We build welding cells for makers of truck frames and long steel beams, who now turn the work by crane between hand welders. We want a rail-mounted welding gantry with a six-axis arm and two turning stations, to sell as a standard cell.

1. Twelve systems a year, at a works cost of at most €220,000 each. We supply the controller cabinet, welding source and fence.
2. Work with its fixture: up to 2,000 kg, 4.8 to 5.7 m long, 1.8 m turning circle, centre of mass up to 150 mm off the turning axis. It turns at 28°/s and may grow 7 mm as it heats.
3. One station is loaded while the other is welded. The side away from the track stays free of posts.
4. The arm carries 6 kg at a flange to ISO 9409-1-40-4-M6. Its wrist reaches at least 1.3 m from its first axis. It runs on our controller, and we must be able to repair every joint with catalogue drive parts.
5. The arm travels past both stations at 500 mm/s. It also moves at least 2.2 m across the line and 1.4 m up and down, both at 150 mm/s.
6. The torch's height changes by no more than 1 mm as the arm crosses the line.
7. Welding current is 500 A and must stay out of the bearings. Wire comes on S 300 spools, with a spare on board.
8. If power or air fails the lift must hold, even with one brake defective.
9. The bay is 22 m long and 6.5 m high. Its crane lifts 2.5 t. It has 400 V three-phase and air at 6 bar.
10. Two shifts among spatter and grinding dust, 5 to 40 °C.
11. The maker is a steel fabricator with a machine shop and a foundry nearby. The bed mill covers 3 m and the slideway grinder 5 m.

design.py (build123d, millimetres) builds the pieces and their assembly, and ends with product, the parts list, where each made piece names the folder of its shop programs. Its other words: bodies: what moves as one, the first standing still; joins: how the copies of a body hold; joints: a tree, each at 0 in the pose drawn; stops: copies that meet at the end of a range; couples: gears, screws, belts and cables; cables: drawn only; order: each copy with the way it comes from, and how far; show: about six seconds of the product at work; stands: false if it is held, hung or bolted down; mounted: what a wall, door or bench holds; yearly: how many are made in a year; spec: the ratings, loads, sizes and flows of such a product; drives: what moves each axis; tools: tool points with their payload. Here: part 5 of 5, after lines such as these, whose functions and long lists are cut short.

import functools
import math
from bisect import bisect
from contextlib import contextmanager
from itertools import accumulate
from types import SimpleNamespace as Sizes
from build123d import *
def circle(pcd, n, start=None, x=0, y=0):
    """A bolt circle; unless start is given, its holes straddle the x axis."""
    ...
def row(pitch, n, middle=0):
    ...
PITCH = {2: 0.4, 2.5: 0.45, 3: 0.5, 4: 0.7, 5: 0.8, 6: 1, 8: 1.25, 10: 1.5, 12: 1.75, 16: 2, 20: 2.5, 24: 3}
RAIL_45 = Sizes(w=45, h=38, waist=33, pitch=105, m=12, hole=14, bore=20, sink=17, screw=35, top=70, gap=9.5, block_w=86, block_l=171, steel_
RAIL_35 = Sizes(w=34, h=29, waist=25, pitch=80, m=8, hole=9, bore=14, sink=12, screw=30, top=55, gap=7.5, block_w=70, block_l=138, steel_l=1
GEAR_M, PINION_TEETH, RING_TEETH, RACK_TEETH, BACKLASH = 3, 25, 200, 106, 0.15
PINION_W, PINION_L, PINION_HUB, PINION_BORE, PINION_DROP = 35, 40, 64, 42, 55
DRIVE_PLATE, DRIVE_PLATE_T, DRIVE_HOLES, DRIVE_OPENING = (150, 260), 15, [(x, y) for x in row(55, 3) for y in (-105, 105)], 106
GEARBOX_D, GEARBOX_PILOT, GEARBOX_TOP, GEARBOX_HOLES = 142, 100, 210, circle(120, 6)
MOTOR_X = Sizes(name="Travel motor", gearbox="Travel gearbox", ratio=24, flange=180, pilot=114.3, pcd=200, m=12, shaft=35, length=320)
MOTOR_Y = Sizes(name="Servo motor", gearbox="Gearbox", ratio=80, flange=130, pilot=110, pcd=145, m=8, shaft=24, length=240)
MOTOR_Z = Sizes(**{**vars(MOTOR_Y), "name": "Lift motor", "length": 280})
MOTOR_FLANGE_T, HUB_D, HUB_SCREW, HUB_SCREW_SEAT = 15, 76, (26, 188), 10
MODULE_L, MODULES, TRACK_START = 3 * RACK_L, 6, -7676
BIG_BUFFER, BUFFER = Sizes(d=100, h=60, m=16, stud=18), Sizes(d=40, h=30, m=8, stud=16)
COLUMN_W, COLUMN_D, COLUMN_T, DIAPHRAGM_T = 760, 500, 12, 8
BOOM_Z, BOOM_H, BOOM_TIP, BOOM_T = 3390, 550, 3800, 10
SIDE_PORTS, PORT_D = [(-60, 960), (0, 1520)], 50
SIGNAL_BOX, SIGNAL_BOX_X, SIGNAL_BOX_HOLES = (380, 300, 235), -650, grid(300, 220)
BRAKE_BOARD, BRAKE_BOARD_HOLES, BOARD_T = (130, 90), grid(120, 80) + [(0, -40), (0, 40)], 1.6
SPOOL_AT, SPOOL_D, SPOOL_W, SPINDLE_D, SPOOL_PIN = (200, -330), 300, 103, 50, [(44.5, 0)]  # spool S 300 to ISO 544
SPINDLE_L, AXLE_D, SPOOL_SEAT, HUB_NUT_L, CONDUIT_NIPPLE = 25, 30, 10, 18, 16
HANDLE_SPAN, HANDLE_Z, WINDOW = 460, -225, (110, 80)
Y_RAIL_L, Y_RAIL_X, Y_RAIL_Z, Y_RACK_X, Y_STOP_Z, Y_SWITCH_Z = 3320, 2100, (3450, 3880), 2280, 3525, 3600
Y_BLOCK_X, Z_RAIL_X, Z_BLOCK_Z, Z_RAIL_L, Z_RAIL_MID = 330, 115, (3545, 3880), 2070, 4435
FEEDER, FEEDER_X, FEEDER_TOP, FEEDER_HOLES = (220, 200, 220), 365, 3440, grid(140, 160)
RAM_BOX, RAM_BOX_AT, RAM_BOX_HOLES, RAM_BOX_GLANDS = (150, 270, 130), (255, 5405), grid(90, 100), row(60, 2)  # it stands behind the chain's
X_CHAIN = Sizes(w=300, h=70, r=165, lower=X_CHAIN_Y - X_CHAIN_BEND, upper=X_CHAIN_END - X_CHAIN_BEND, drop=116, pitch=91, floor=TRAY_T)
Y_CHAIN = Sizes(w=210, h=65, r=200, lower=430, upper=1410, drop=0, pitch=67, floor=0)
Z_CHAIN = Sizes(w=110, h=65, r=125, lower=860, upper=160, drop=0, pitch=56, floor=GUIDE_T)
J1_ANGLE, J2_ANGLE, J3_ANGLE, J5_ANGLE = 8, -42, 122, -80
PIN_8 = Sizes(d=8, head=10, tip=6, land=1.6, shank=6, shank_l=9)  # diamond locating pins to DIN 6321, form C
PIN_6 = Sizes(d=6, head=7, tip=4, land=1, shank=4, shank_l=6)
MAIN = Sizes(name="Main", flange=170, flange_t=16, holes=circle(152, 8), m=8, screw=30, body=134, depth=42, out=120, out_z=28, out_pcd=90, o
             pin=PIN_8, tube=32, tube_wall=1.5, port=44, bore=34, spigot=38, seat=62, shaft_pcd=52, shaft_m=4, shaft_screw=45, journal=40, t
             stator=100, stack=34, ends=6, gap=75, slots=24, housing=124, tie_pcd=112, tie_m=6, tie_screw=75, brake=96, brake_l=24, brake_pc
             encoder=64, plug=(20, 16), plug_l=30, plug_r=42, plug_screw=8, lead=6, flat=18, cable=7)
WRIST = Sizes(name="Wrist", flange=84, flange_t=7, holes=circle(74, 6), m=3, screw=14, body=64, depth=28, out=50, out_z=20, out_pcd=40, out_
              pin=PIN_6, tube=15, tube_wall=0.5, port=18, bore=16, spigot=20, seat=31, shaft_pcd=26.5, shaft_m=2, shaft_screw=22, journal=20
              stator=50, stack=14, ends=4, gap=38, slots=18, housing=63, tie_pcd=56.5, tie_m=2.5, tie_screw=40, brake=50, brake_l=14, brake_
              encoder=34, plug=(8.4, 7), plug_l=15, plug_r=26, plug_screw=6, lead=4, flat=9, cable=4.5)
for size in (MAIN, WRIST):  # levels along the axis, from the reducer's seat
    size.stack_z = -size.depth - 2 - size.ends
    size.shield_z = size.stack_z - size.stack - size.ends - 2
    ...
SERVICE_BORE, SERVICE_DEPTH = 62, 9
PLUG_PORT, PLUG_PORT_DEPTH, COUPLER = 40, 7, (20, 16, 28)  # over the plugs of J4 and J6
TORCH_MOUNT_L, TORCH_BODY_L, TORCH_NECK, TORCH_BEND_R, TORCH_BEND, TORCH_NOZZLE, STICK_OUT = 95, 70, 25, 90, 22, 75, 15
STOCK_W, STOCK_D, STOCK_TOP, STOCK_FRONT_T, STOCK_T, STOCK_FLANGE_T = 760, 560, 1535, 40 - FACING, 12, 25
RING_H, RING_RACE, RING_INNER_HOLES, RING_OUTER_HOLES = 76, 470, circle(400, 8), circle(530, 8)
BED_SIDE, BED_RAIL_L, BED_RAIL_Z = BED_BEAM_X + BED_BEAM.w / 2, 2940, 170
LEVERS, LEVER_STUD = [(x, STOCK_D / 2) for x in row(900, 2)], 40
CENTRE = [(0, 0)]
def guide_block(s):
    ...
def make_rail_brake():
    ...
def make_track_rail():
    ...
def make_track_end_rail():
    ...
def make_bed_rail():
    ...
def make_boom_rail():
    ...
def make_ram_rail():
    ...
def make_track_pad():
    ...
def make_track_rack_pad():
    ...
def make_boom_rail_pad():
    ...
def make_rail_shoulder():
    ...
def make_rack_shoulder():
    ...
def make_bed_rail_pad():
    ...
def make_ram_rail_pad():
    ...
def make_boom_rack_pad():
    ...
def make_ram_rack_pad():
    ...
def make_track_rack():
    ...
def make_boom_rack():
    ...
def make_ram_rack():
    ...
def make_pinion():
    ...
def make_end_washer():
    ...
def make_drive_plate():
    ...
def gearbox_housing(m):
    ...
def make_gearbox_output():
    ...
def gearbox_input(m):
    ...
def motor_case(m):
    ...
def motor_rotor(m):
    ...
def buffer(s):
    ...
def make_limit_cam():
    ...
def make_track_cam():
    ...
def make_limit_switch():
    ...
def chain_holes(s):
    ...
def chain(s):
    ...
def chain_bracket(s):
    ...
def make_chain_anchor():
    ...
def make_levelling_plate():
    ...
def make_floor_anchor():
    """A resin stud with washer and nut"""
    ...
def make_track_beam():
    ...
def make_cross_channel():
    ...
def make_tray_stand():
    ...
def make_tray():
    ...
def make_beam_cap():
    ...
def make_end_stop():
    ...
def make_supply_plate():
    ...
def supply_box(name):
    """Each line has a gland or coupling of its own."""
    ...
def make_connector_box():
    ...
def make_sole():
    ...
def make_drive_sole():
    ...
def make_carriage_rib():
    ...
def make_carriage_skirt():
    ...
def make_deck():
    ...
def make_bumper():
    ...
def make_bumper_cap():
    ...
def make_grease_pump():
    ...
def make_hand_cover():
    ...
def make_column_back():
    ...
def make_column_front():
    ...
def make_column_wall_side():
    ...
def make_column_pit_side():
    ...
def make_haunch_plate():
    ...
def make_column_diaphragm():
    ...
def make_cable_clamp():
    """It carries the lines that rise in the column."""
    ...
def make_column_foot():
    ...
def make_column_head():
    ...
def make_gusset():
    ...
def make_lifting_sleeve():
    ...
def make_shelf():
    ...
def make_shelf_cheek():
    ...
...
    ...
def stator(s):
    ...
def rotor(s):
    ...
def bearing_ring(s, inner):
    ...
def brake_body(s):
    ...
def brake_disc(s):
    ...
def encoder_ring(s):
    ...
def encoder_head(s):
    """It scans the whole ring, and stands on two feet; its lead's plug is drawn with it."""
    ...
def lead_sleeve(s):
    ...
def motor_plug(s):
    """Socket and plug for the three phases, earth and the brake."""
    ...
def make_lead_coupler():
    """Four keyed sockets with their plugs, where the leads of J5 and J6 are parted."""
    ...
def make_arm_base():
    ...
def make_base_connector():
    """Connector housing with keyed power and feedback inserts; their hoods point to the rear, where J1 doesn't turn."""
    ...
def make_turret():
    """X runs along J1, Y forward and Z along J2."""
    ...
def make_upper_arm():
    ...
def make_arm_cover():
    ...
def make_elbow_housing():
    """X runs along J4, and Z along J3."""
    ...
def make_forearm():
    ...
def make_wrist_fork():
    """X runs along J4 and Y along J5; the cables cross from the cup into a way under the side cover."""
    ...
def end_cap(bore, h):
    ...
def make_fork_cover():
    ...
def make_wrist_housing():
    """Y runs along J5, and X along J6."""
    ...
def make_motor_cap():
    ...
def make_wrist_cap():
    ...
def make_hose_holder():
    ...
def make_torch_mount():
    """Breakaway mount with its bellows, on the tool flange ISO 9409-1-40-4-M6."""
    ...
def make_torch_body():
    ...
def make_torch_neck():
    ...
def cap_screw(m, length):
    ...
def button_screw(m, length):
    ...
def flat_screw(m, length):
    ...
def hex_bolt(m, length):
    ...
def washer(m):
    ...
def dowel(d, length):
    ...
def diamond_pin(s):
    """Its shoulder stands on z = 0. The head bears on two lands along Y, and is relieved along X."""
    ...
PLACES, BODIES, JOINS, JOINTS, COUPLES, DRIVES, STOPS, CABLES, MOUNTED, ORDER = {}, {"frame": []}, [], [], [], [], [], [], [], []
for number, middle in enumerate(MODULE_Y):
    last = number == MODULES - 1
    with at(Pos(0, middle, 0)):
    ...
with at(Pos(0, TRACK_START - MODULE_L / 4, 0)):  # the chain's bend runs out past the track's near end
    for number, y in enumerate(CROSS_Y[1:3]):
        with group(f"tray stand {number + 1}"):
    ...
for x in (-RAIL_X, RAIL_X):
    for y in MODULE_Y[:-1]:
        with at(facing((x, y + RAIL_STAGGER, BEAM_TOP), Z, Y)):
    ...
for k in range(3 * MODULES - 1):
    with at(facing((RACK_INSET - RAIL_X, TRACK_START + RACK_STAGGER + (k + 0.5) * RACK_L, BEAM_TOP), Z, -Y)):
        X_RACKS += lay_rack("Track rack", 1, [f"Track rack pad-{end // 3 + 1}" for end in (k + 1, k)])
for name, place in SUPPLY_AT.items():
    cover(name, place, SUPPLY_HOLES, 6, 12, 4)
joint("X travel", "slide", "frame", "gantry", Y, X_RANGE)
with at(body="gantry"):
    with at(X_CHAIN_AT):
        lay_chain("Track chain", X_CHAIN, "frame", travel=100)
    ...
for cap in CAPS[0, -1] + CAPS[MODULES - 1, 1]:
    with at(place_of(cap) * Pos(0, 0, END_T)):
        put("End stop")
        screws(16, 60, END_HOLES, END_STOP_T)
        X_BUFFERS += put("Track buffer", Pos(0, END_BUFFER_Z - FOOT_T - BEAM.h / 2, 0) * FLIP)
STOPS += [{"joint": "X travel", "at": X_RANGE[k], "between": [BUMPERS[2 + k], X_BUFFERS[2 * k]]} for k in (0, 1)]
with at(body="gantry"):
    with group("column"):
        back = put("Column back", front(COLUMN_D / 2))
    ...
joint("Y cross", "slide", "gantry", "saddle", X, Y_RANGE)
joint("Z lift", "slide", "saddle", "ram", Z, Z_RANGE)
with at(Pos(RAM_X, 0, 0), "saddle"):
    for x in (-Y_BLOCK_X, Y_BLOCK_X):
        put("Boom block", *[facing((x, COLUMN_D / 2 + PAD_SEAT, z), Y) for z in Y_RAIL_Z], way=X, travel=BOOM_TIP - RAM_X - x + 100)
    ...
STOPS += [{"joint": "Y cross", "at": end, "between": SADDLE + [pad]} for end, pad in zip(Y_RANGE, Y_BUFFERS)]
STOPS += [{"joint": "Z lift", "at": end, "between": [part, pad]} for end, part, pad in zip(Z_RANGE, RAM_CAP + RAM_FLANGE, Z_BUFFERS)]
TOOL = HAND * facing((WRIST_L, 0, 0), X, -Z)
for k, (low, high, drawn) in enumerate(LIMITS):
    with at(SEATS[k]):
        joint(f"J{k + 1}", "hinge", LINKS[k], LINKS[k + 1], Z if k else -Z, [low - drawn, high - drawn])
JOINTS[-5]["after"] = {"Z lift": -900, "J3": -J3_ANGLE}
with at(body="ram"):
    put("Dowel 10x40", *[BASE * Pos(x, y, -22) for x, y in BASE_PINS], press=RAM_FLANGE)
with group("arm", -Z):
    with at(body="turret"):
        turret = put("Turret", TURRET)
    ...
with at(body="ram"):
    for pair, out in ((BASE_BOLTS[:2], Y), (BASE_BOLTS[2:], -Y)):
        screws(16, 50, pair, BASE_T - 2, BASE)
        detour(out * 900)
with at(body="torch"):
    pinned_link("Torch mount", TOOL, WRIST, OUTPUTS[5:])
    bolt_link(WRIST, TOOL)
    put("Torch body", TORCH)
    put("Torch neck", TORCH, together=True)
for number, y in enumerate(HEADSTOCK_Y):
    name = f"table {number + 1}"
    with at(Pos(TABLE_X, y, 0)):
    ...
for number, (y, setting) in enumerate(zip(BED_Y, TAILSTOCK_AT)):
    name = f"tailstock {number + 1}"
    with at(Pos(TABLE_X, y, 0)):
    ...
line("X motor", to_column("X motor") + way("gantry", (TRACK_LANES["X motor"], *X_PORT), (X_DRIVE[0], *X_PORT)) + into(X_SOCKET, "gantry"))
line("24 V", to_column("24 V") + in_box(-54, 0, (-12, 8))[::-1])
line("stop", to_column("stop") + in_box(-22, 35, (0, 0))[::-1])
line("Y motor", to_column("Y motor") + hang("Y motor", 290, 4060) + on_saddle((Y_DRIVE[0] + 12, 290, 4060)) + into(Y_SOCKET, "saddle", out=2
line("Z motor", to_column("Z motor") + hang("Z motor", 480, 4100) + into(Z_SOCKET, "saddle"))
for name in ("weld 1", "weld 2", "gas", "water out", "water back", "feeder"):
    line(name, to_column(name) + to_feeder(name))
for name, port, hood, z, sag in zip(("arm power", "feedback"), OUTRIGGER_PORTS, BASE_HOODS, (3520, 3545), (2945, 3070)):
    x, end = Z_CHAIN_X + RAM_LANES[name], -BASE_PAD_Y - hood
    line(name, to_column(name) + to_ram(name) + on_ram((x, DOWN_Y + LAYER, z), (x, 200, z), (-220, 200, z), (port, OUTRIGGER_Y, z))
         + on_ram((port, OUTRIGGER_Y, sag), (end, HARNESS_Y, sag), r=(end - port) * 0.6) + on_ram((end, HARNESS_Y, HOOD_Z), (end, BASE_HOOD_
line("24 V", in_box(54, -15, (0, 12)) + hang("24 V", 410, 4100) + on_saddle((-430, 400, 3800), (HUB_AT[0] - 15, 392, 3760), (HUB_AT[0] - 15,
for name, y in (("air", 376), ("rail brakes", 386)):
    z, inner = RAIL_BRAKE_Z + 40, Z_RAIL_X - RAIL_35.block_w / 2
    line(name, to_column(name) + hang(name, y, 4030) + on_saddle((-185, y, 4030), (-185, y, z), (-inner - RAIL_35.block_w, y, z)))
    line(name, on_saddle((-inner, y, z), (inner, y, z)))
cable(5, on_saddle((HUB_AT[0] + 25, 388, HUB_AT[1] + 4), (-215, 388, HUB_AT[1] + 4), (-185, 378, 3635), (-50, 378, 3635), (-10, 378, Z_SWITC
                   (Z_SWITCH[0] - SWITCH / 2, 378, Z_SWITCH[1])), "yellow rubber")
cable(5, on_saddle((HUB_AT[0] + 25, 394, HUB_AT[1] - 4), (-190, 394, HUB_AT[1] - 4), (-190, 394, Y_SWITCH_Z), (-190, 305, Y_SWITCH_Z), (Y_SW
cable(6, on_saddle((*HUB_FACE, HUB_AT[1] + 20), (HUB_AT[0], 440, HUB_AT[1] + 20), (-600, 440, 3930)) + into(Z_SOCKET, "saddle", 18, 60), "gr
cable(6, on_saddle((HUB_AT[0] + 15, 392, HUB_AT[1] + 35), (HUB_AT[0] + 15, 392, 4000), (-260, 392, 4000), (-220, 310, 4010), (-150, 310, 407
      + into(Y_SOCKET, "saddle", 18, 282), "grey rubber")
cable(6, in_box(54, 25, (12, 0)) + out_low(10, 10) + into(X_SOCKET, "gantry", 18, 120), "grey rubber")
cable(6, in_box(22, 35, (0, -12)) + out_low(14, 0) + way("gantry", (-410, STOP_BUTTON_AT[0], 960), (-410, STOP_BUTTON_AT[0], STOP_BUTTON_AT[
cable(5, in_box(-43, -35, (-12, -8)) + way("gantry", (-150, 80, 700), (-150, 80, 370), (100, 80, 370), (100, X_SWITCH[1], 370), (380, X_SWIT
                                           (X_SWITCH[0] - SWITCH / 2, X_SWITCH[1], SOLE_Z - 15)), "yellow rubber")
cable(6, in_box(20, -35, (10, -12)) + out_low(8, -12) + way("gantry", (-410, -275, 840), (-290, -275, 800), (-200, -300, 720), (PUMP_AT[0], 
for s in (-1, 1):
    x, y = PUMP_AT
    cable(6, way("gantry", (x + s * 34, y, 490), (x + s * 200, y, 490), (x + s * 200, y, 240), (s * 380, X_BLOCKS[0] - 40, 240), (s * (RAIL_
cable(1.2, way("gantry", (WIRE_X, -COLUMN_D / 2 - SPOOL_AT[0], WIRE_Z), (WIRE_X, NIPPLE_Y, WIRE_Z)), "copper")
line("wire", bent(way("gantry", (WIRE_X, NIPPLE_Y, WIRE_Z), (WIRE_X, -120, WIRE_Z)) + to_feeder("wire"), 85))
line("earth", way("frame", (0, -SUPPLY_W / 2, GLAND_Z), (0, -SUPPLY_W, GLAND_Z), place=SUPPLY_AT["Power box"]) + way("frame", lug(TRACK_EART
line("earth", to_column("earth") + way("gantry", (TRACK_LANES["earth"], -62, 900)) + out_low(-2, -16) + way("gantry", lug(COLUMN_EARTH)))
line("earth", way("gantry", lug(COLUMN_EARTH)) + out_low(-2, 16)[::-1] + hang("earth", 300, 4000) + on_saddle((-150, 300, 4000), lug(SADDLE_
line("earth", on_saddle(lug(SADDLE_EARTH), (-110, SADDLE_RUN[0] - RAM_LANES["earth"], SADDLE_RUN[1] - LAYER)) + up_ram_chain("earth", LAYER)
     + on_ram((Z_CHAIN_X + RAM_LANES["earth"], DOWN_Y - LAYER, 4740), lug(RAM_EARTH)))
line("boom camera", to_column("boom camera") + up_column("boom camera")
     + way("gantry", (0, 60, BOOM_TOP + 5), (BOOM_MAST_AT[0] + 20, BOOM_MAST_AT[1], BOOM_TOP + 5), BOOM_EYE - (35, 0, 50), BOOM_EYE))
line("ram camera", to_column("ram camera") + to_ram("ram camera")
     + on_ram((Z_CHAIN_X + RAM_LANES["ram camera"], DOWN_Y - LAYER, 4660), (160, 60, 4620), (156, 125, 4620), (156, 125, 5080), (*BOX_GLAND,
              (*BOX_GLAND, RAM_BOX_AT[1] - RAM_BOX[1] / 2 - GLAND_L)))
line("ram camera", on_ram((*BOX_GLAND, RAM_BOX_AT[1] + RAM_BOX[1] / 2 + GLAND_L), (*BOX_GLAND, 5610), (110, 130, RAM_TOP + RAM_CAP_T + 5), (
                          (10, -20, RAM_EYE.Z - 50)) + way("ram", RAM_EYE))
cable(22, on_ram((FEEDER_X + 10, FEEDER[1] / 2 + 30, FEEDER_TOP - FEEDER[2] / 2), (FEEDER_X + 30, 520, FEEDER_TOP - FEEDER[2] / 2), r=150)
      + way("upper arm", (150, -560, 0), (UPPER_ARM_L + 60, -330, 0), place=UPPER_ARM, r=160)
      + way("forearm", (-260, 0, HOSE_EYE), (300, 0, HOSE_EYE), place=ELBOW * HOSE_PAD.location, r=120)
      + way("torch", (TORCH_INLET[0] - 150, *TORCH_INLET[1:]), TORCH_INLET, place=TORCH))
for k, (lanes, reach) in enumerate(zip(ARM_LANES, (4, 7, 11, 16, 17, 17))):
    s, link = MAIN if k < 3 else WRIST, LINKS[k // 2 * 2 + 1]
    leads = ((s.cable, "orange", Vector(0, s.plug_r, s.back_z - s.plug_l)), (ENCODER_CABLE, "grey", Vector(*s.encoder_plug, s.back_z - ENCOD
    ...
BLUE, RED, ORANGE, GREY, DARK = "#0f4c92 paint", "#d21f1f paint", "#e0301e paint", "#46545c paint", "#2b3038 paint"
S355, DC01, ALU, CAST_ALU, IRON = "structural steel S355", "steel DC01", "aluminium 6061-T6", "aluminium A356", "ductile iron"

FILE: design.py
def made(material, finish, names):
    return {name: {"folder": name.lower().replace(" ", "_"), "material": material, "finish": finish} for name in names.split(", ")}


def threads(m, spots, z0, z1, male=False, pitch=None):
    return [{"male": male, "d": m, "pitch": pitch or PITCH[m], "from": [x, y, z0], "to": [x, y, z1]} for x, y in spots]


def stud(m, length):
    return threads(m, CENTRE, 0, -length, True)


def bought(title, material, finish, grams, tapped=None):
    return {"bought": title, "material": material, "finish": finish, "grams": grams, **({"threads": tapped} if tapped else {})}


PIECES = {
    **made(S355, BLUE, "Track beam, Cross channel, Levelling plate, Beam cap, End stop, Chain anchor, Supply plate, Box plate, Column back, Column front, Column wall side, Column pit side, "
           "Column diaphragm, Haunch plate, Lifting sleeve, Column head, Column foot, Gusset, Boom seat, Boom bottom, Boom web, Boom diaphragm, Boom top, Boom end, Boom rail pad, "
           "Boom rack pad, Rail shoulder, Rack shoulder, Tray stand, Boom stop, Housing back, Housing side, Spindle, Tie bar, Guide post, Pedestal base, Pedestal face, Pedestal side, Pedestal rib, Pedestal head, "
           "Headstock foot, Headstock front, Headstock side, Headstock port side, Headstock back, Tailstock foot, Tailstock front, Tailstock side, "
           "Tailstock back, Tailstock cheek, Stock roof, Tail faceplate"),
    **made(S355, RED, "Deck, Carriage rib, Carriage skirt, Sole, Drive sole, Bumper, Bumper cap, Saddle, Lift bracket, Saddle stop, Chain post, Chain arm, Cable shelf, Ram tube, Ram flange, "
           "Ram cap, Ram rack pad, Chain lug, Feeder bracket"),
    **made(S355, GREY, "Bed deck, Bed way, Bed beam, Bed end, Bed rail pad, Bed stop"),
    **made(S355, DARK, "Shelf, Shelf cheek, Boom mast, Outrigger"),
    **made(S355, "light grey paint", "Ram mast"),
    **made(S355, "oiled steel", "Track pad, Track rack pad, Ram rail pad, Track cam, Limit cam, Faceplate"),
    **made(S355, "blackened steel", "Drive plate, End washer"),
    **made(DC01, BLUE, "Hood, Chain guide, Hatch cover, Hand cover, Gear guard"),
    **made("galvanised steel DX51D", "zinc steel", "Tray"),
    **made("acrylic", "#c9d2d8 plastic", "Sight pane"),
    **made("steel C45", "oiled steel", "Main rotor shaft, Wrist rotor shaft"),
    **made("case-hardening steel 16MnCr5", "oiled steel", "Pinion"),
    **made(IRON, DARK, "Arm base"),
    **made(CAST_ALU, ORANGE, "Turret, Upper arm, Elbow housing, Wrist fork, Wrist housing"),
    **made(ALU, ORANGE, "Forearm, Arm cover, Fork cover"),
    **made(ALU, "aluminium", "Main motor housing, Wrist motor housing, Main end shield, Wrist end shield"),
    **made("stainless steel 304", "stainless steel", "Main guard tube, Wrist guard tube"),
    **made("aluminium 3003-H14", "black paint", "Motor cap"),
    **made("aluminium 3003-H14", ORANGE, "Wrist cap"),
    **made("FR4", "green plastic", "Brake board"),
    **made("phenolic laminate", "brown plastic", "Insulating disc"),
    "Insulating bush": bought("bolt insulating set M16: glass-epoxy sleeve and washer under a steel washer", "glass epoxy", "green plastic", 18),
    "Clamp lever": bought("adjustable clamping lever M16 x 40 with a brass tip", "steel", "black paint", 380, stud(16, LEVER_STUD)),
    "Rail brake": bought("spring-applied brake for profile rail 35, 4.4 kN, opened by air at 6 bar through its own valve 24 V 2 W", "steel", "nickel", 2200,
                         threads(RAIL_35.block_m, RAIL_35.holes, RAIL_35.top, RAIL_35.top - RAIL_35.deep)),
    "Power box": bought("motor connector box with five EMC glands, 690 V 40 A, IP65", "aluminium", "light grey paint", 1500),
    "Welding box": bought("insulated junction box with two welding cable sockets, 500 A", "PA6", "black plastic", 900),
    "Media manifold": bought("bulkhead block with four self-sealing hose couplings", "aluminium", "aluminium", 1600),
    "Control box": bought("signal connector box with seven glands, 60 V, IP65", "aluminium", "light grey paint", 1300),
    "Cable clamp": bought("strain relief block with rubber-lined jaws for two rows of cables", "PA6", "black plastic", 1200),
    "Hub axle": bought("spool hub 50 with drive pin and adjustable friction brake, stud M16", "steel", "zinc steel", 800, stud(16, 20)),
    "Spool hub": bought("spool hub 50 with drive pin and adjustable friction brake, stud M16", "PA6", "black plastic", 250, threads(SPINDLE_D, CENTRE, HUB_L - HUB_NUT_L - 6, HUB_L, True, pitch=3)),
    "Hub nut": bought("hand nut M50 x 3 of a spool hub", "PA6", "black plastic", 60, threads(SPINDLE_D, CENTRE, 0, HUB_NUT_L, pitch=3)),
    "Lead coupler": bought("holder with two 6-pole (250 V 8 A) and two 5-pole keyed in-line connectors, stud M6", "PA6", "black plastic", 16, stud(6, 7)),
    "Vent plug": bought("snap-in louvred vent plug 50", "LDPE", "light grey plastic", 14),
    "Lifting eye": bought("lifting eye bolt DIN 580 M20", "steel", BLUE, 450, stud(20, 30)),
    "Rating plate": bought("self-adhesive aluminium plate 100 x 70", "aluminium", "aluminium", 19),
    "Port cap": bought("sealing end cap 40 x 7", "rubber NBR", "black rubber", 6),
    "Floor anchor": bought("resin anchor M20 x 240 with washer and nut", "steel", "zinc steel", 210),
    "Track buffer": bought("polyurethane stop buffer 100 x 60, stud M16", "polyurethane", "black plastic", 520, stud(BIG_BUFFER.m, BIG_BUFFER.stud)),
    "Buffer": bought("polyurethane stop buffer 40 x 30, stud M8", "polyurethane", "black plastic", 55, stud(BUFFER.m, BUFFER.stud)),
    "Limit switch": bought("inductive proximity sensor 40 x 40, range 15 mm, 24 V, normally closed", "PBT", "yellow plastic", 130),
    "Sensor hub": bought("passive distributor box, four M12 sockets, 24 V 4 A", "PBT", "black plastic", 160),
    "Connector box": bought("heavy-duty connector housing with modular inserts, 690 V, IP65", "aluminium", "light grey paint", 1400),
    "Base connector": bought("heavy-duty connector with two keyed hoods, 690 V 16 A, IP65, and a 3.6 V encoder backup battery under a screw cap", "aluminium", DARK, 900),
    "Grease pump": bought("electric grease pump 24 V 20 W with timer and cartridge, two outlets", "aluminium", "#8f9aa3 paint", 2200),
    "Signal box": bought("steel terminal enclosure 380 x 300 x 235, IP66", "steel", "light grey paint", 6800,
                         threads(3, BRAKE_BOARD_HOLES, 14, 4) + threads(6, LID_HOLES, SIGNAL_BOX[2], SIGNAL_BOX[2] - 12)),
    "Signal box lid": bought("gasketed lid 380 x 300 of the terminal enclosure", "steel", "light grey paint", 1800),
    "Stop button": bought("emergency stop station 68 x 68, 40 mm head, 2 NC, 24 V", "PC", "red plastic", 190),
    "Handle": bought("bar handle 20 x 500, M6", "aluminium", "aluminium", 330, threads(6, [(x, 0) for x in row(HANDLE_SPAN, 2)], 0, 14)),
    "Wire spool": bought("welding wire G3Si1 1.2 mm on a spool S 300, 18 kg", "steel", "copper", 18700),
    "Camera": bought("network camera 48 V 4 W on a swivel head, stud M12", "aluminium", DARK, 520, stud(12, 20)),
    "Ram box": bought("terminal box 150 x 270 x 130, IP65", "aluminium", BLUE, 4200, threads(6, RAM_BOX_HOLES, 0, 12)),
    "Wire feeder": bought("four-roll wire feeder 42 V 100 W with gas valve, 0.8 to 1.6 mm", "aluminium", DARK, 7500, threads(8, FEEDER_HOLES, 0, -14)),
    "Access plug": bought("snap-in hole plug 36", "LDPE", "blue plastic", 4),
    "Service cap": bought("sealing end cap 62 x 8", "rubber NBR", "black rubber", 13),
    "Grommet": bought("rubber grommet for a 50 hole in 10 plate", "rubber", "black rubber", 9),
    "Column grommet": bought("rubber grommet for a 50 hole in 12 plate", "rubber", "black rubber", 9),
    "Box grommet": bought("multi-cable entry grommet for a 50 hole in 2 sheet", "rubber", "black rubber", 4),
    "Earth stud": bought("earthing weld stud M8 with ring lug and lock nut", "steel", "copper", 24),
    "Conduit gland": bought("insulating wire inlet with a ceramic guide and the quick coupling of a 20 mm roller conduit, stud M16", "PA6", "black plastic", 16, stud(16, COLUMN_T)),
    "Hose holder": bought("hose holder for a 22 mm torch hose, stud M8", "PA6", "black plastic", 55, stud(8, 12)),
    "Torch mount": bought("breakaway torch mount for ISO 9409-1-40-4-M6, with an insulating torch holder", "aluminium", DARK, 750, threads(20, CENTRE, TORCH_MOUNT_L, TORCH_MOUNT_L - 22)),
    "Torch body": bought("water-cooled robot MIG torch 500 A, 22 degree neck", "brass", "#20403c plastic", 650, stud(20, 18)),
    "Torch neck": bought("water-cooled robot MIG torch 500 A, 22 degree neck", "copper", "copper", 420),
    "Earth brush": bought("welding return brush 400 A in its sprung, insulated holder", "brass", "brass", 900),
    "Beacon pole": bought("LED signal beacon 24 V 2 W on a pole, M20", "aluminium", BLUE, 420, stud(20, STOCK_T)),
    "Beacon lamp": bought("LED signal beacon 24 V 2 W on a pole, M20", "PC", "red plastic", 160),
}
for axis, s, length, grams_a_mm, block_grams in (("Track", RAIL_45, MODULE_L, 10.4, 3600), ("Boom", RAIL_35, Y_RAIL_L, 6.3, 1900), ("Ram", RAIL_35, Z_RAIL_L, 6.3, 1900),
                                                 ("Bed", RAIL_35, BED_RAIL_L, 6.3, 1900)):
    title = f"profile rail and carriage 45, long, {MODULES * length:.0f} long in matched sections" if s is RAIL_45 else f"profile rail and carriage 35, long, {length:.0f} long"
    PIECES[axis + " rail"] = bought(title, "bearing steel", "ground steel", round(grams_a_mm * length))
    PIECES[axis + " block"] = bought(title, "bearing steel", "ground steel", block_grams, threads(s.block_m, s.holes, s.top, s.top - s.deep))
PIECES["Track end rail"] = {**PIECES["Track rail"], "grams": PIECES["Track rail"]["grams"] // 2}
for axis, n, s, grams_a_mm in (("Track", 1, X_CHAIN, 5.5), ("Boom", 3, Y_CHAIN, 3.6), ("Ram", 2, Z_CHAIN, 2.5)):
    PIECES[axis + " rack"] = bought(f"hardened and ground rack, module 3, 29 x 29, {n * RACK_TEETH} teeth, for butting", "steel C45", "oiled steel", 5600 * n)
    title = f"closed cable carrier {s.w} x {s.h}, R{s.r}, with dividers and end brackets" + ", self-guiding glide links, and reverse-bending links at the moving end" * bool(s.drop)
    end = s.h + 2 * s.r - s.drop
    PIECES[axis + " chain"] = bought(title, "PA6", "black plastic", round(grams_a_mm * (s.lower + math.pi * s.r + s.upper)), threads(6, chain_holes(s), end, end - 16))
    PIECES[axis + " chain bracket"] = bought(title, "steel", "zinc steel", round(2.5 * s.pitch))
for m, rating, kg in ((MOTOR_X, "5.5 kW, 17 N m", 30), (MOTOR_Y, "2 kW, 6.4 N m", 11), (MOTOR_Z, "3 kW, 9.6 N m", 14)):
    title = f"AC servo motor 400 V {rating}, 3000 rpm rated and 4500 at most, with 24 V holding brake and absolute encoder"
    PIECES[m.name + " case"] = bought(title, "aluminium", "black paint", kg * 700)
    PIECES[m.name + " rotor"] = bought(title, "steel", "bright steel", kg * 300)
    title = f"planetary gearbox, frame 142, {m.ratio} to 1, 650 N m rated and 1000 peak, with clamping input hub, taper roller neck for 26 kN and splined shaft"
    end = 1 - PINION_DROP - PINION_L
    PIECES[m.gearbox + " housing"] = bought(title, "steel", DARK, 14000, threads(8, GEARBOX_HOLES, DRIVE_PLATE_T, DRIVE_PLATE_T + 16) + threads(m.m, circle(m.pcd, 4), GEARBOX_TOP, GEARBOX_TOP - 25))
    PIECES[m.gearbox + " output"] = bought(title, "steel", "bright steel", 5000, threads(12, CENTRE, end, end + 28))
    PIECES[m.gearbox + " input"] = bought(title, "steel", "bright steel", 1500, [{"male": False, "d": 8, "pitch": PITCH[8], "from": [HUB_SCREW[0], 1, HUB_SCREW[1]], "to": [HUB_SCREW[0], 23, HUB_SCREW[1]]}])
for name, s, title, grams in (("Cycloidal reducer", MAIN, "cycloidal reducer, hollow, sealed, 170, 121 to 1, 500 N m, with output bearing", (4600, 2600, 600)),
                              ("Wrist reducer", WRIST, "strain wave reducer, high-torque hollow unit 17, 80 to 1, 29 N m, with crossed roller bearing", (620, 260, 90)),
                              ("Flange reducer", WRIST, "strain wave reducer, unit 17, 50 to 1, 16 N m, with crossed roller bearing and tool flange", (620, 260, 90))):
    PIECES[name + " case"] = bought(title, "alloy steel", ORANGE if s is MAIN else "blackened steel", grams[0], threads(s.tie_m, s.ties, -s.depth, 14 - s.depth))
    PIECES[name + " output"] = bought(title, "bearing steel", "bright steel", grams[1], threads(s.out_m, s.out_holes, s.out_z, s.out_z - 1.8 * s.out_m))
    PIECES[name + " input"] = bought(title, "alloy steel", "bright steel", grams[2], threads(s.shaft_m, s.shaft_holes, s.input_z, s.input_z + 9))
for s, torque, bearing, holding, contacts, grams in ((MAIN, "5.4 N m, 400 V 4.5 A", 6908, 10, "pitch 5.08, 600 V 15 A", (950, 350, 110, 800, 22, 14)),
                                                     (WRIST, "0.42 N m, 200 V 1.1 A", 6804, 0.8, "pitch 2.5, 250 V 8 A", (95, 35, 18, 120, 8, 2))):
    title = f"frameless servo motor {s.stator} x {s.stack}, bore {s.seat}, {torque}"
    PIECES[s.name + " stator"] = bought(title, "electrical steel", "copper", grams[0])
    PIECES[s.name + " rotor"] = bought(title, "steel", "nickel", grams[1])
    for part, share in (("inner", 0.3), ("outer", 0.7)):
        PIECES[f"{s.name} bearing {part} ring"] = bought(f"sealed ball bearing {bearing}, {s.journal} x {s.race} x {s.race_w}", "bearing steel", "bright steel", round(grams[2] * share))
    title = f"spring-applied hollow brake {holding} N m, 24 V, hub with a flat"
    PIECES[s.name + " brake"] = bought(title, "steel", "zinc steel", grams[3], threads(2, s.encoder_holes, s.back_z, s.back_z + 6) + threads(s.brake_m, s.plug_hole, s.back_z, s.back_z + 7))
    PIECES[s.name + " brake disc"] = bought(title, "steel", "blackened steel", grams[3] // 6)
    title = f"inductive absolute kit encoder {s.encoder}, bore {s.tail}, 18 bit, with battery-backed 16 bit turn counter, RS-485, 5 V"
    PIECES[s.name + " encoder ring"] = bought(title, "aluminium", "aluminium", grams[4])
    PIECES[s.name + " encoder head"] = bought(title, "aluminium", "black plastic", grams[4])
    PIECES[s.name + " lead sleeve"] = bought(f"insulating sleeve, bore {s.lead}", "PVC", "black plastic", round(s.lead ** 2 / 300, 2))
    PIECES[f"Diamond pin {s.pin.d}"] = bought(f"hardened diamond locating pin DIN 6321 C, {s.pin.d} x {s.pin.head}, shank {s.pin.shank}", "tool steel", "ground steel", round(s.pin.d ** 3 / 130, 1))
    PIECES[s.name + " motor plug"] = bought(f"keyed and latched 6-pole connector, socket and plug, {contacts}", "PBT", "black plastic", grams[5])
for name, title, finish, kg in (("Geared bearing", "sealed slewing bearing 350 x 606 x 76, outer gear of 200 teeth, module 3", "blackened steel", 52), ("Idle bearing", "sealed slewing bearing 350 x 584 x 76", BLUE, 49)):
    PIECES[name + " inner ring"] = bought(title, "alloy steel", finish, 28000, threads(16, RING_INNER_HOLES, 0, 30))
    PIECES[name + " outer ring"] = bought(title, "alloy steel", finish, kg * 1000)
for name in PLACES:
    kind, _, size = name.rpartition(" ")
    if standard := {"Cap screw": "ISO4762", "Button screw": "ISO7380", "Flat screw": "ISO10642", "Hex bolt": "ISO4017", "Dowel": "ISO2338", "Washer": "ISO7089"}.get(kind):
        PIECES[name] = {"bought": f"{standard} {size}"}


def copies(name, piece):
    return [place * piece for place in PLACES[name]]


if __name__ == "__main__":
    assembly = Compound(children=[
        *copies("Track beam", make_track_beam()),  # Track beam
        *copies("Cross channel", make_cross_channel()),  # Cross channel
        *copies("Levelling plate", make_levelling_plate()),  # Levelling plate
        *copies("Track pad", make_track_pad()),  # Track pad
        *copies("Beam cap", make_beam_cap()),  # Beam cap
        *copies("Track cam", make_track_cam()),  # Track cam
        *copies("Track rack pad", make_track_rack_pad()),  # Track rack pad
        *copies("Floor anchor", make_floor_anchor()),  # Floor anchor
        *copies("Track rail", make_track_rail()),  # Track rail
        *copies("Track end rail", make_track_end_rail()),  # Track end rail
        *copies("Track rack", make_track_rack()),  # Track rack
        *copies("Tray", make_tray()),  # Tray
        *copies("Tray stand", make_tray_stand()),  # Tray stand
        *copies("Box plate", make_box_plate()),  # Box plate
        *copies("Chain anchor", make_chain_anchor()),  # Chain anchor
        *copies("Supply plate", make_supply_plate()),  # Supply plate
        *copies("Power box", supply_box("Power box")),  # Power box
        *copies("Welding box", supply_box("Welding box")),  # Welding box
        *copies("Media manifold", supply_box("Media manifold")),  # Media manifold
        *copies("Control box", supply_box("Control box")),  # Control box
        *copies("Earth stud", make_earth_stud()),  # Earth stud
        *copies("Connector box", make_connector_box()),  # Connector box
        *copies("Track chain", chain(X_CHAIN)),  # Track chain
        *copies("Track chain bracket", chain_bracket(X_CHAIN)),  # Track chain bracket
        *copies("Track block", guide_block(RAIL_45)),  # Track block
        *copies("Deck", make_deck()),  # Deck
        *copies("Carriage rib", make_carriage_rib()),  # Carriage rib
        *copies("Carriage skirt", make_carriage_skirt()),  # Carriage skirt
        *copies("Drive sole", make_drive_sole()),  # Drive sole
        *copies("Sole", make_sole()),  # Sole
        *copies("Bumper", make_bumper()),  # Bumper
        *copies("Bumper cap", make_bumper_cap()),  # Bumper cap
        *copies("Limit switch", make_limit_switch()),  # Limit switch
        *copies("Drive plate", make_drive_plate()),  # Drive plate
        *copies("Travel gearbox housing", gearbox_housing(MOTOR_X)),  # Travel gearbox housing

        *copies("Travel gearbox output", make_gearbox_output()),  # Travel gearbox output
        *copies("Travel gearbox input", gearbox_input(MOTOR_X)),  # Travel gearbox input
        *copies("Pinion", make_pinion()),  # Pinion
        *copies("End washer", make_end_washer()),  # End washer
        *copies("Travel motor case", motor_case(MOTOR_X)),  # Travel motor case
        *copies("Travel motor rotor", motor_rotor(MOTOR_X)),  # Travel motor rotor
        *copies("End stop", make_end_stop()),  # End stop
        *copies("Track buffer", buffer(BIG_BUFFER)),  # Track buffer
        *copies("Column back", make_column_back()),  # Column back
        *copies("Column wall side", make_column_wall_side()),  # Column wall side
        *copies("Column diaphragm", make_column_diaphragm()),  # Column diaphragm
        *copies("Column pit side", make_column_pit_side()),  # Column pit side
        *copies("Haunch plate", make_haunch_plate()),  # Haunch plate
        *copies("Column front", make_column_front()),  # Column front
        *copies("Lifting sleeve", make_lifting_sleeve()),  # Lifting sleeve
        *copies("Column head", make_column_head()),  # Column head
        *copies("Column foot", make_column_foot()),  # Column foot
        *copies("Gusset", make_gusset()),  # Gusset
        *copies("Shelf", make_shelf()),  # Shelf
        *copies("Shelf cheek", make_shelf_cheek()),  # Shelf cheek
        *copies("Column grommet", grommet(PORT_D, COLUMN_T)),  # Column grommet
        *copies("Cable clamp", make_cable_clamp()),  # Cable clamp
        *copies("Hand cover", make_hand_cover()),  # Hand cover
        *copies("Boom seat", make_boom_seat()),  # Boom seat
        *copies("Boom bottom", make_boom_bottom()),  # Boom bottom
        *copies("Boom web", make_boom_web()),  # Boom web
        *copies("Boom diaphragm", make_boom_diaphragm()),  # Boom diaphragm
        *copies("Boom top", make_boom_top()),  # Boom top
        *copies("Boom end", make_boom_end()),  # Boom end
        *copies("Boom rail pad", make_boom_rail_pad()),  # Boom rail pad
        *copies("Boom rack pad", make_boom_rack_pad()),  # Boom rack pad
        *copies("Rail shoulder", make_rail_shoulder()),  # Rail shoulder
        *copies("Rack shoulder", make_rack_shoulder()),  # Rack shoulder
        *copies("Boom stop", make_boom_stop()),  # Boom stop
        *copies("Limit cam", make_limit_cam()),  # Limit cam
        *copies("Boom mast", make_boom_mast()),  # Boom mast
        *copies("Boom rail", make_boom_rail()),  # Boom rail
        *copies("Boom rack", make_boom_rack()),  # Boom rack
        *copies("Access plug", make_access_plug()),  # Access plug
        *copies("Grommet", grommet(PORT_D, BOOM_T)),  # Grommet
        *copies("Camera", make_camera()),  # Camera
        *copies("Buffer", buffer(BUFFER)),  # Buffer
        *copies("Grease pump", make_grease_pump()),  # Grease pump
        *copies("Signal box", make_signal_box()),  # Signal box
        *copies("Box grommet", grommet(PORT_D, 2)),  # Box grommet
        *copies("Brake board", make_brake_board()),  # Brake board
        *copies("Signal box lid", make_signal_box_lid()),  # Signal box lid
        *copies("Stop button", make_stop_button()),  # Stop button
        *copies("Housing back", make_housing_back()),  # Housing back
        *copies("Housing side", make_housing_side()),  # Housing side
        *copies("Spindle", make_spindle()),  # Spindle
        *copies("Tie bar", make_tie_bar()),  # Tie bar
        *copies("Conduit gland", make_conduit_gland()),  # Conduit gland
        *copies("Wire spool", make_wire_spool()),  # Wire spool
        *copies("Hub axle", make_hub_axle()),  # Hub axle
        *copies("Spool hub", make_spool_hub()),  # Spool hub
        *copies("Hub nut", make_hub_nut()),  # Hub nut
        *copies("Hood", make_hood()),  # Hood
        *copies("Sight pane", make_sight_pane()),  # Sight pane
        *copies("Vent plug", make_vent_plug()),  # Vent plug
        *copies("Handle", make_handle()),  # Handle
        *copies("Boom block", guide_block(RAIL_35)),  # Boom block
        *copies("Ram tube", make_ram_tube()),  # Ram tube
        *copies("Ram flange", make_ram_flange()),  # Ram flange
        *copies("Ram cap", make_ram_cap()),  # Ram cap
        *copies("Ram rail pad", make_ram_rail_pad()),  # Ram rail pad
        *copies("Ram rack pad", make_ram_rack_pad()),  # Ram rack pad
        *copies("Ram mast", make_ram_mast()),  # Ram mast
        *copies("Chain lug", make_chain_lug()),  # Chain lug
        *copies("Feeder bracket", make_feeder_bracket()),  # Feeder bracket
        *copies("Outrigger", make_outrigger()),  # Outrigger
        *copies("Ram rail", make_ram_rail()),  # Ram rail
        *copies("Ram rack", make_ram_rack()),  # Ram rack
        *copies("Ram block", guide_block(RAIL_35)),  # Ram block
        *copies("Rail brake", make_rail_brake()),  # Rail brake
        *copies("Saddle", make_saddle()),  # Saddle
        *copies("Lift bracket", make_lift_bracket()),  # Lift bracket
        *copies("Saddle stop", make_saddle_stop()),  # Saddle stop
        *copies("Guide post", make_guide_post()),  # Guide post
        *copies("Chain post", make_chain_post()),  # Chain post
        *copies("Chain arm", make_chain_arm()),  # Chain arm
        *copies("Sensor hub", make_sensor_hub()),  # Sensor hub
        *copies("Chain guide", make_chain_guide()),  # Chain guide
        *copies("Cable shelf", make_cable_shelf()),  # Cable shelf
        *copies("Gearbox housing", gearbox_housing(MOTOR_Y)),  # Gearbox housing
        *copies("Gearbox output", make_gearbox_output()),  # Gearbox output
        *copies("Gearbox input", gearbox_input(MOTOR_Y)),  # Gearbox input
        *copies("Servo motor case", motor_case(MOTOR_Y)),  # Servo motor case
        *copies("Servo motor rotor", motor_rotor(MOTOR_Y)),  # Servo motor rotor
        *copies("Lift motor case", motor_case(MOTOR_Z)),  # Lift motor case
        *copies("Lift motor rotor", motor_rotor(MOTOR_Z)),  # Lift motor rotor
        *copies("Boom chain", chain(Y_CHAIN)),  # Boom chain
        *copies("Boom chain bracket", chain_bracket(Y_CHAIN)),  # Boom chain bracket
        *copies("Ram chain", chain(Z_CHAIN)),  # Ram chain
        *copies("Ram chain bracket", chain_bracket(Z_CHAIN)),  # Ram chain bracket
        *copies("Ram box", make_ram_box()),  # Ram box
        *copies("Wire feeder", make_wire_feeder()),  # Wire feeder
        *copies("Turret", make_turret()),  # Turret
        *copies("Cycloidal reducer case", reducer_case(MAIN)),  # Cycloidal reducer case
        *copies("Cycloidal reducer output", reducer_output(MAIN)),  # Cycloidal reducer output
        *copies("Cycloidal reducer input", reducer_input(MAIN)),  # Cycloidal reducer input
        *copies("Main rotor shaft", make_main_rotor_shaft()),  # Main rotor shaft
        *copies("Main rotor", rotor(MAIN)),  # Main rotor
        *copies("Main motor housing", make_main_motor_housing()),  # Main motor housing
        *copies("Main stator", stator(MAIN)),  # Main stator
        *copies("Main bearing inner ring", bearing_ring(MAIN, True)),  # Main bearing inner ring
        *copies("Main bearing outer ring", bearing_ring(MAIN, False)),  # Main bearing outer ring
        *copies("Main end shield", make_main_end_shield()),  # Main end shield
        *copies("Main lead sleeve", lead_sleeve(MAIN)),  # Main lead sleeve
        *copies("Main brake", brake_body(MAIN)),  # Main brake
        *copies("Main brake disc", brake_disc(MAIN)),  # Main brake disc
        *copies("Main encoder ring", encoder_ring(MAIN)),  # Main encoder ring
        *copies("Main encoder head", encoder_head(MAIN)),  # Main encoder head
        *copies("Main guard tube", make_main_guard_tube()),  # Main guard tube
        *copies("Main motor plug", motor_plug(MAIN)),  # Main motor plug
        *copies("Service cap", end_cap(SERVICE_BORE, SERVICE_DEPTH - 1)),  # Service cap
        *copies("Arm base", make_arm_base()),  # Arm base
        *copies("Base connector", make_base_connector()),  # Base connector
        *copies("Upper arm", make_upper_arm()),  # Upper arm
        *copies("Elbow housing", make_elbow_housing()),  # Elbow housing
        *copies("Forearm", make_forearm()),  # Forearm
        *copies("Wrist reducer case", reducer_case(WRIST)),  # Wrist reducer case
        *copies("Wrist reducer output", reducer_output(WRIST)),  # Wrist reducer output
        *copies("Wrist reducer input", reducer_input(WRIST)),  # Wrist reducer input
        *copies("Wrist rotor shaft", make_wrist_rotor_shaft()),  # Wrist rotor shaft
        *copies("Wrist rotor", rotor(WRIST)),  # Wrist rotor
        *copies("Wrist motor housing", make_wrist_motor_housing()),  # Wrist motor housing
        *copies("Wrist stator", stator(WRIST)),  # Wrist stator
        *copies("Wrist bearing inner ring", bearing_ring(WRIST, True)),  # Wrist bearing inner ring
        *copies("Wrist bearing outer ring", bearing_ring(WRIST, False)),  # Wrist bearing outer ring
        *copies("Wrist end shield", make_wrist_end_shield()),  # Wrist end shield
        *copies("Wrist lead sleeve", lead_sleeve(WRIST)),  # Wrist lead sleeve
        *copies("Wrist brake", brake_body(WRIST)),  # Wrist brake
        *copies("Wrist brake disc", brake_disc(WRIST)),  # Wrist brake disc
        *copies("Wrist encoder ring", encoder_ring(WRIST)),  # Wrist encoder ring
        *copies("Wrist encoder head", encoder_head(WRIST)),  # Wrist encoder head
        *copies("Wrist guard tube", make_wrist_guard_tube()),  # Wrist guard tube
        *copies("Wrist motor plug", motor_plug(WRIST)),  # Wrist motor plug
        *copies("Hose holder", make_hose_holder()),  # Hose holder
        *copies("Lead coupler", make_lead_coupler()),  # Lead coupler
        *copies("Port cap", end_cap(PLUG_PORT, PLUG_PORT_DEPTH)),  # Port cap
        *copies("Wrist fork", make_wrist_fork()),  # Wrist fork
        *copies("Wrist housing", make_wrist_housing()),  # Wrist housing
        *copies("Flange reducer case", reducer_case(WRIST)),  # Flange reducer case
        *copies("Flange reducer output", make_tool_flange()),  # Flange reducer output
        *copies("Flange reducer input", reducer_input(WRIST)),  # Flange reducer input
        *copies("Wrist cap", make_wrist_cap()),  # Wrist cap
        *copies("Fork cover", make_fork_cover()),  # Fork cover
        *copies("Motor cap", make_motor_cap()),  # Motor cap
        *copies("Arm cover", make_arm_cover()),  # Arm cover
        *copies("Torch mount", make_torch_mount()),  # Torch mount
        *copies("Torch body", make_torch_body()),  # Torch body
        *copies("Torch neck", make_torch_neck()),  # Torch neck
        *copies("Pedestal base", make_pedestal_base()),  # Pedestal base
        *copies("Pedestal face", make_pedestal_face()),  # Pedestal face
        *copies("Pedestal side", make_pedestal_side()),  # Pedestal side
        *copies("Pedestal rib", make_pedestal_rib()),  # Pedestal rib
        *copies("Pedestal head", make_pedestal_head()),  # Pedestal head
        *copies("Headstock foot", make_headstock_foot()),  # Headstock foot
        *copies("Headstock front", make_headstock_front()),  # Headstock front
        *copies("Headstock side", make_headstock_side()),  # Headstock side
        *copies("Headstock port side", make_headstock_port_side()),  # Headstock port side
        *copies("Headstock back", make_headstock_back()),  # Headstock back
        *copies("Stock roof", make_stock_roof()),  # Stock roof
        *copies("Gear guard", make_gear_guard()),  # Gear guard
        *copies("Earth brush", make_earth_brush()),  # Earth brush
        *copies("Faceplate", make_faceplate()),  # Faceplate
        *copies("Insulating disc", make_insulating_disc()),  # Insulating disc
        *copies("Insulating bush", make_insulating_bush()),  # Insulating bush
        *copies("Geared bearing inner ring", make_slewing_inner_ring()),  # Geared bearing inner ring
        *copies("Geared bearing outer ring", slewing_outer_ring(True)),  # Geared bearing outer ring
        *copies("Hatch cover", make_hatch_cover()),  # Hatch cover
        *copies("Bed deck", make_bed_deck()),  # Bed deck
        *copies("Bed way", make_bed_way()),  # Bed way
        *copies("Bed beam", make_bed_beam()),  # Bed beam
        *copies("Bed end", make_bed_end()),  # Bed end
        *copies("Bed rail pad", make_bed_rail_pad()),  # Bed rail pad
        *copies("Bed stop", make_bed_stop()),  # Bed stop
        *copies("Bed rail", make_bed_rail()),  # Bed rail
        *copies("Bed block", guide_block(RAIL_35)),  # Bed block
        *copies("Tailstock cheek", make_tailstock_cheek()),  # Tailstock cheek
        *copies("Clamp lever", make_clamp_lever()),  # Clamp lever
        *copies("Tailstock foot", make_tailstock_foot()),  # Tailstock foot
        *copies("Tailstock front", make_tailstock_front()),  # Tailstock front
        *copies("Tailstock side", make_tailstock_side()),  # Tailstock side
        *copies("Lifting eye", make_lifting_eye()),  # Lifting eye
        *copies("Rating plate", make_rating_plate()),  # Rating plate
        *copies("Tailstock back", make_tailstock_back()),  # Tailstock back
        *copies("Tail faceplate", make_tail_faceplate()),  # Tail faceplate
        *copies("Idle bearing inner ring", make_slewing_inner_ring()),  # Idle bearing inner ring
        *copies("Idle bearing outer ring", slewing_outer_ring(False)),  # Idle bearing outer ring
        *copies("Beacon pole", make_beacon_pole()),  # Beacon pole
        *copies("Beacon lamp", make_beacon_lamp()),  # Beacon lamp
        *copies("Button screw M4x10", button_screw(4, 10)),  # Button screw M4x10
        *copies("Button screw M6x12", button_screw(6, 12)),  # Button screw M6x12
        *copies("Button screw M6x20", button_screw(6, 20)),  # Button screw M6x20
        *copies("Cap screw M10x30", cap_screw(10, 30)),  # Cap screw M10x30
        *copies("Cap screw M10x35", cap_screw(10, 35)),  # Cap screw M10x35
        *copies("Cap screw M12x35", cap_screw(12, 35)),  # Cap screw M12x35
        *copies("Cap screw M12x40", cap_screw(12, 40)),  # Cap screw M12x40
        *copies("Cap screw M16x45", cap_screw(16, 45)),  # Cap screw M16x45
        *copies("Cap screw M16x50", cap_screw(16, 50)),  # Cap screw M16x50
        *copies("Cap screw M16x60", cap_screw(16, 60)),  # Cap screw M16x60
        *copies("Cap screw M16x65", cap_screw(16, 65)),  # Cap screw M16x65
        *copies("Cap screw M16x70", cap_screw(16, 70)),  # Cap screw M16x70
        *copies("Cap screw M2.5x20", cap_screw(2.5, 20)),  # Cap screw M2.5x20
        *copies("Cap screw M2.5x40", cap_screw(2.5, 40)),  # Cap screw M2.5x40
        *copies("Cap screw M2.5x6", cap_screw(2.5, 6)),  # Cap screw M2.5x6
        *copies("Cap screw M20x50", cap_screw(20, 50)),  # Cap screw M20x50
        *copies("Cap screw M2x14", cap_screw(2, 14)),  # Cap screw M2x14
        *copies("Cap screw M2x22", cap_screw(2, 22)),  # Cap screw M2x22
        *copies("Cap screw M3x10", cap_screw(3, 10)),  # Cap screw M3x10
        *copies("Cap screw M3x14", cap_screw(3, 14)),  # Cap screw M3x14
        *copies("Cap screw M3x8", cap_screw(3, 8)),  # Cap screw M3x8
        *copies("Cap screw M4x35", cap_screw(4, 35)),  # Cap screw M4x35
        *copies("Cap screw M4x45", cap_screw(4, 45)),  # Cap screw M4x45
        *copies("Cap screw M4x8", cap_screw(4, 8)),  # Cap screw M4x8
        *copies("Cap screw M5x12", cap_screw(5, 12)),  # Cap screw M5x12
        *copies("Cap screw M5x30", cap_screw(5, 30)),  # Cap screw M5x30
        *copies("Cap screw M6x12", cap_screw(6, 12)),  # Cap screw M6x12
        *copies("Cap screw M6x16", cap_screw(6, 16)),  # Cap screw M6x16
        *copies("Cap screw M6x25", cap_screw(6, 25)),  # Cap screw M6x25
        *copies("Cap screw M6x40", cap_screw(6, 40)),  # Cap screw M6x40
        *copies("Cap screw M6x75", cap_screw(6, 75)),  # Cap screw M6x75
        *copies("Cap screw M8x16", cap_screw(8, 16)),  # Cap screw M8x16
        *copies("Cap screw M8x20", cap_screw(8, 20)),  # Cap screw M8x20
        *copies("Cap screw M8x30", cap_screw(8, 30)),  # Cap screw M8x30
        *copies("Cap screw M8x35", cap_screw(8, 35)),  # Cap screw M8x35
        *copies("Cap screw M8x45", cap_screw(8, 45)),  # Cap screw M8x45
        *copies("Cap screw M8x50", cap_screw(8, 50)),  # Cap screw M8x50
        *copies("Diamond pin 6", diamond_pin(PIN_6)),  # Diamond pin 6
        *copies("Diamond pin 8", diamond_pin(PIN_8)),  # Diamond pin 8
        *copies("Dowel 10x40", dowel(10, 40)),  # Dowel 10x40
        *copies("Dowel 12x40", dowel(12, 40)),  # Dowel 12x40
        *copies("Dowel 16x40", dowel(16, 40)),  # Dowel 16x40
        *copies("Dowel 16x50", dowel(16, 50)),  # Dowel 16x50
        *copies("Dowel 8x40", dowel(8, 40)),  # Dowel 8x40
        *copies("Flat screw M4x10", flat_screw(4, 10)),  # Flat screw M4x10
        *copies("Hex bolt M12x30", hex_bolt(12, 30)),  # Hex bolt M12x30
        *copies("Hex bolt M16x30", hex_bolt(16, 30)),  # Hex bolt M16x30
        *copies("Hex bolt M16x45", hex_bolt(16, 45)),  # Hex bolt M16x45
        *copies("Hex bolt M24x40", hex_bolt(24, 40)),  # Hex bolt M24x40
        *copies("Hex bolt M24x55", hex_bolt(24, 55)),  # Hex bolt M24x55
        *copies("Washer M10", washer(10)),  # Washer M10
        *copies("Washer M12", washer(12)),  # Washer M12
    ])

product = {
    "name": "Rail-mounted cantilever welding gantry",
    "yearly": 12,
    "pieces": PIECES,
    "bodies": BODIES,
    # Welds are MAG fillets and butts. Glue is retaining compound, but silicone on the panes and lead sleeves, and its own film on a rating plate. Dowels are m6, drawn at their nominal size.
    # Cap screws and bolts are class 10.9, and all screws are set with thread-locking compound. The levelling plates are grouted once they are set.
    "joins": JOINS,
    "joints": JOINTS,  # a slide's range runs from buffer to buffer; its switch trips 100 (X) or 25 (Y, Z) earlier
    "stops": STOPS,
    "couples": COUPLES,
    "drives": DRIVES,  # the current limits keep each gearbox under its ratings: the lift asks most, 600 N m rated and 900 peak
    "tools": [{"on": "Torch mount-1", "at": list(TOOL.position), "payload_kg": 6}],  # rated at the flange, not at the wire's tip
    # The cabinet with the servo drives and their fuses, the welding source with its cooler and gas, and the cell's interlocked fence are left out.
    # Their lines end at the track's far end, in separate boxes for power, welding current, signals and hoses, and at a box on each headstock and tailstock.
    # 400 V three-phase, 32 A, feeds the drives. Each slide and table motor has one hybrid cable for its phases, its earth and its encoder:
    #   X 5.5 kW, 36 A peak, 18 mm; Y 2 kW, 15 A, and Z 3 kW, 21 A, 14 mm; tables 2 kW, 15 A, 14 mm.
    # The arm's power (18 mm) and feedback (12 mm) harnesses reach the base connector. From there each joint has two leads, each with its own keyed plug:
    #   J1 to J3, 400 V, 4.5 A and 12 A peak: 7 mm, 4 x 0.75 mm2 and a brake pair.
    #   J4 to J6, 200 V, 1.1 A and 2.6 A peak, from drives on the cabinet's 200 V 1.5 kVA transformer: 4.5 mm, 4 x 0.25 mm2 and a brake pair.
    #   Encoders, 5 V 0.1 A: 3.5 mm, screened, for supply, RS-485 pair and the 3.6 V battery in the base connector, which keeps the turn counters running.
    #   The joints' zeros are taught once, with a gauge on the tool flange.
    # Earth leads of their own reach the studs on track, column, saddle, ram, headstocks and tailstocks.
    # 24 V from the cabinet, 10 mm, feeds the brake board in the signal box through its 4 A fuse. From it: X brake (1 A), X limit switch, grease pump,
    #   and 10 mm to the saddle's hub for the Y and Z brakes and their limit switches, which lie in series.
    #   The board's buttons free X and Y only, and only while the cabinet's service key feeds them. The Z brake has no source but its drive's safe output.
    #   Two rail brakes, 8.8 kN together, also hold the ram's 4 kN. Their air (6 mm) is let on by valves on the safety relay's own 24 V lead (6 mm).
    #   Arm and table brakes are switched by their drives, beacons by the cabinet; the cameras take 48 V from their network leads.
    # The stop button (two channels, passed on by the board) and the limit switches open the cabinet's stop circuit: torque off, all brakes in, arc out.
    # Welding: 500 A (two 20 mm leads of 95 mm2), gas, water out and back (8 mm each) and 42 V (7 mm) reach the feeder, whose valve lets the gas on. The 22 mm hose
    #   takes wire, gas, water and its water-cooled lead to the torch. The current returns through the work, the insulated faceplate, two brushes and their 18 mm leads.
    "cables": CABLES,
    "order": ORDER,
    "show": [
        {"move": {"X travel": -1500, "Y cross": 1000, "Z lift": 0, "J1": -J1_ANGLE, "tailstock 2": 500}, "seconds": 1.8},
        {"move": {"Z lift": -220, "J2": 25, "J3": -22, "J5": 25, "table 1": 45}, "seconds": 1},
        {"light": True, "seconds": 0.2},
        {"move": {"X travel": -2600, "J1": 60, "J4": 35, "J6": 120, "table 1": 200, "tail 1": -155, "table 2": 90, "spool 1": 120}, "seconds": 2, "steady": True},
        {"move": {"Y cross": 300, "Z lift": -780, "J1": -115, "J2": 45, "J3": -25, "J4": -30, "J5": 50, "J6": -90}, "seconds": 1.5},
        {"move": {"X travel": 0, "Y cross": 0, "Z lift": 0, "J1": 0, "J2": 0, "J3": 0, "J4": 0, "J5": 0, "J6": 0, "tailstock 2": 0}, "seconds": 1.8},
    ],
    "stands": False,
    "mounted": MOUNTED,
    "spec": {"grams": 13_000_000},
}
